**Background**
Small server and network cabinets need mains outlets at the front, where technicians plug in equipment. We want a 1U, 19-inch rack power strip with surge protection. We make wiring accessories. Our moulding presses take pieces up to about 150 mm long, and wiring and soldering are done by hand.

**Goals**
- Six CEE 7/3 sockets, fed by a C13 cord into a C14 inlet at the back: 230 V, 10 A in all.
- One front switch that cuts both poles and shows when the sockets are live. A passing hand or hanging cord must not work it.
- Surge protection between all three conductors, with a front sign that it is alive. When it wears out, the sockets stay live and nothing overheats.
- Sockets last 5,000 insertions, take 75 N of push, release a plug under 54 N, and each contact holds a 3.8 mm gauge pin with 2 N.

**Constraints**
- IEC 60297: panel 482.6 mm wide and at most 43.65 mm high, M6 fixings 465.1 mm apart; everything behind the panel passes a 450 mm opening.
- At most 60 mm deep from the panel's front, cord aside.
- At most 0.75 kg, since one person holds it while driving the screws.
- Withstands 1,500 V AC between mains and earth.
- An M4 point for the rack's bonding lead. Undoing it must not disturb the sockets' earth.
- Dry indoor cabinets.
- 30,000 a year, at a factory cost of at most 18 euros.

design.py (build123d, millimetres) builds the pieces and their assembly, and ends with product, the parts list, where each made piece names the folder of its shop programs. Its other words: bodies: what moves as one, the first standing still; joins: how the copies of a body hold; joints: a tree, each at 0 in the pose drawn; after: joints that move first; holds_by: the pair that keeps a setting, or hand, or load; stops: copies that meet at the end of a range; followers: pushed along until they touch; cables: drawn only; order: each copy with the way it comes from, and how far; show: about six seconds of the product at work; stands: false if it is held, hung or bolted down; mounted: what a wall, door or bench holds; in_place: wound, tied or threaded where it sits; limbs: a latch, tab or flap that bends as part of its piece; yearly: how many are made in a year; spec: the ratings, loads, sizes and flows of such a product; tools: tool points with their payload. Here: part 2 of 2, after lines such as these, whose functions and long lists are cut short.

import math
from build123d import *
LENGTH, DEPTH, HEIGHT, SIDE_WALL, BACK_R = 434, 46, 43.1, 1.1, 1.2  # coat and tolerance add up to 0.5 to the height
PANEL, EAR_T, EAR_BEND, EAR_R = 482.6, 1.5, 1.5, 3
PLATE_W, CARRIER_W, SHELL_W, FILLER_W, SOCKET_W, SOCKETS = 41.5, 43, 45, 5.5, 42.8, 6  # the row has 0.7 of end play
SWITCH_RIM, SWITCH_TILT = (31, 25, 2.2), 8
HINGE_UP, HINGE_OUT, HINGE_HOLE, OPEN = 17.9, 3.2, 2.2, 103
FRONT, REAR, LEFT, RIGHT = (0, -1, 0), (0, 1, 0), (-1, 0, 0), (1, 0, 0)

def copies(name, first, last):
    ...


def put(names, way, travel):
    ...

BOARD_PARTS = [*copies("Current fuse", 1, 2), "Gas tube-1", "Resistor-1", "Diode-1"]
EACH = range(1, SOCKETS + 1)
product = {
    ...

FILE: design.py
    "order": [
        {"put": ["Housing-1"]},
        put(["Clinch nut-1"], FRONT, 50),
        put(["Earth stud-1"], REAR, 15),
        put(["Liner-1"], RIGHT, LENGTH),  # its backing paper is peeled once it lies in place
        *[{"group": f"socket {i}", "steps": [
            {"put": [f"Socket back-{i}"]},
            put(copies("Pin contact", 2 * i - 1, 2 * i), FRONT, 25),
            put([f"Earth clip-{i}"], FRONT, 25),
            put([f"Socket front-{i}"], FRONT, 30),
            put(copies("Socket screw", 2 * i - 1, 2 * i), REAR, 25)]} for i in EACH],
        {"group": "sockets", "steps": [
            {"put": ["@socket 1"]},
            *[put([f"@socket {i}"], RIGHT, 20) for i in EACH[1:]],
            put(copies("Bus bar", 1, 3), REAR, 10)]},
        {"group": "surge module", "steps": [
            {"put": ["Surge shell-1"]},
            {"group": "board", "steps": [
                {"put": ["Surge board-1"]},
                put(["LED spacer-1"], FRONT, 10),
                put(["LED-1"], FRONT, 10),
                put(BOARD_PARTS, REAR, 10),
                put(copies("Varistor", 1, 3), REAR, 10),
                put(copies("Thermal fuse", 1, 2), REAR, 20),
                {"put": ["Pack tape-1"], "in_place": "wound"}]},
            put(["@board"], REAR, 35),
            put(copies("Board screw", 1, 2), REAR, 30)]},
        {"group": "switch module", "steps": [
            {"put": ["Switch carrier-1"]},
            put(["Switch body-1", "Switch rocker-1"], FRONT, 35),
            put(["Guard-1"], FRONT, 15)]},
        {"group": "wired row", "steps": [  # wired on the bench, with the two supply leads pressed into their channels
            {"put": ["@sockets"]},
            *[put([name], LEFT, 50) for name in ("Filler-1", "@surge module", "@switch module")]]},
        put(["@wired row"], RIGHT, LENGTH),
        put(["Inlet-1"], REAR, 30),  # its three leads are drawn out through the window and soldered first
        put(["Earth washer-1"], REAR, 10),
        put(["Earth screw-1"], REAR, 15),  # for the rack's bonding lead alone
        put(["Toothed washer-1"], FRONT, 50),
        put(["Ring terminal-1", "Terminal sleeve-1"], FRONT, 50),
        put(["Earth nut-1"], FRONT, 50),
        put(["Plate-1"], RIGHT, 50),
        put(["Plate-2"], LEFT, 50),
        put(["Ear-1"], RIGHT, 20),
        put(copies("End screw", 1, 2), RIGHT, 20),
        put(["Ear-2"], LEFT, 20),
        put(copies("End screw", 3, 4), LEFT, 20),
    ],
    "show": [
        {"move": {"guard": OPEN}, "seconds": 1.5},
        {"move": {"rocker": 2 * SWITCH_TILT}, "seconds": 0.7},
        {"light": True, "seconds": 1.5},
        {"move": {"guard": 0}, "seconds": 1.5},
    ],
    "stands": False,
    "mounted": ["Ear-1", "Ear-2"],
    "spec": {
        "size": [PANEL, None, HEIGHT], "grams": 630, "volts": 230, "ip": 20,
        "watts": 2300,  # passed on to the outlets; the strip itself loses under 5
        "mates": [["Ear-1", "rack 19 1U"], ["Inlet-1", "C14"], *[[f"Socket front-{i}", "CEE 7/3"] for i in EACH]],
        "swap": {"pull": FRONT, "grip": "Ear-1", "tools": True},
        "amps": {name: 10 for name in copies("Bus bar", 1, 3) + copies("Pin contact", 1, 2 * SOCKETS)},
        "live": {name: 230 for name in copies("Bus bar", 1, 2) + copies("Pin contact", 1, 2 * SOCKETS) + ["Surge board-1"]},
        "loads": [{"on": "Socket front-3", "newtons": 54, "way": FRONT}, {"on": "Socket front-4", "newtons": 75, "way": REAR},
                  {"on": "Pin contact-3", "newtons": 27, "way": FRONT}],  # a plug's pull and push, and one pin's share of the pull
    },
}
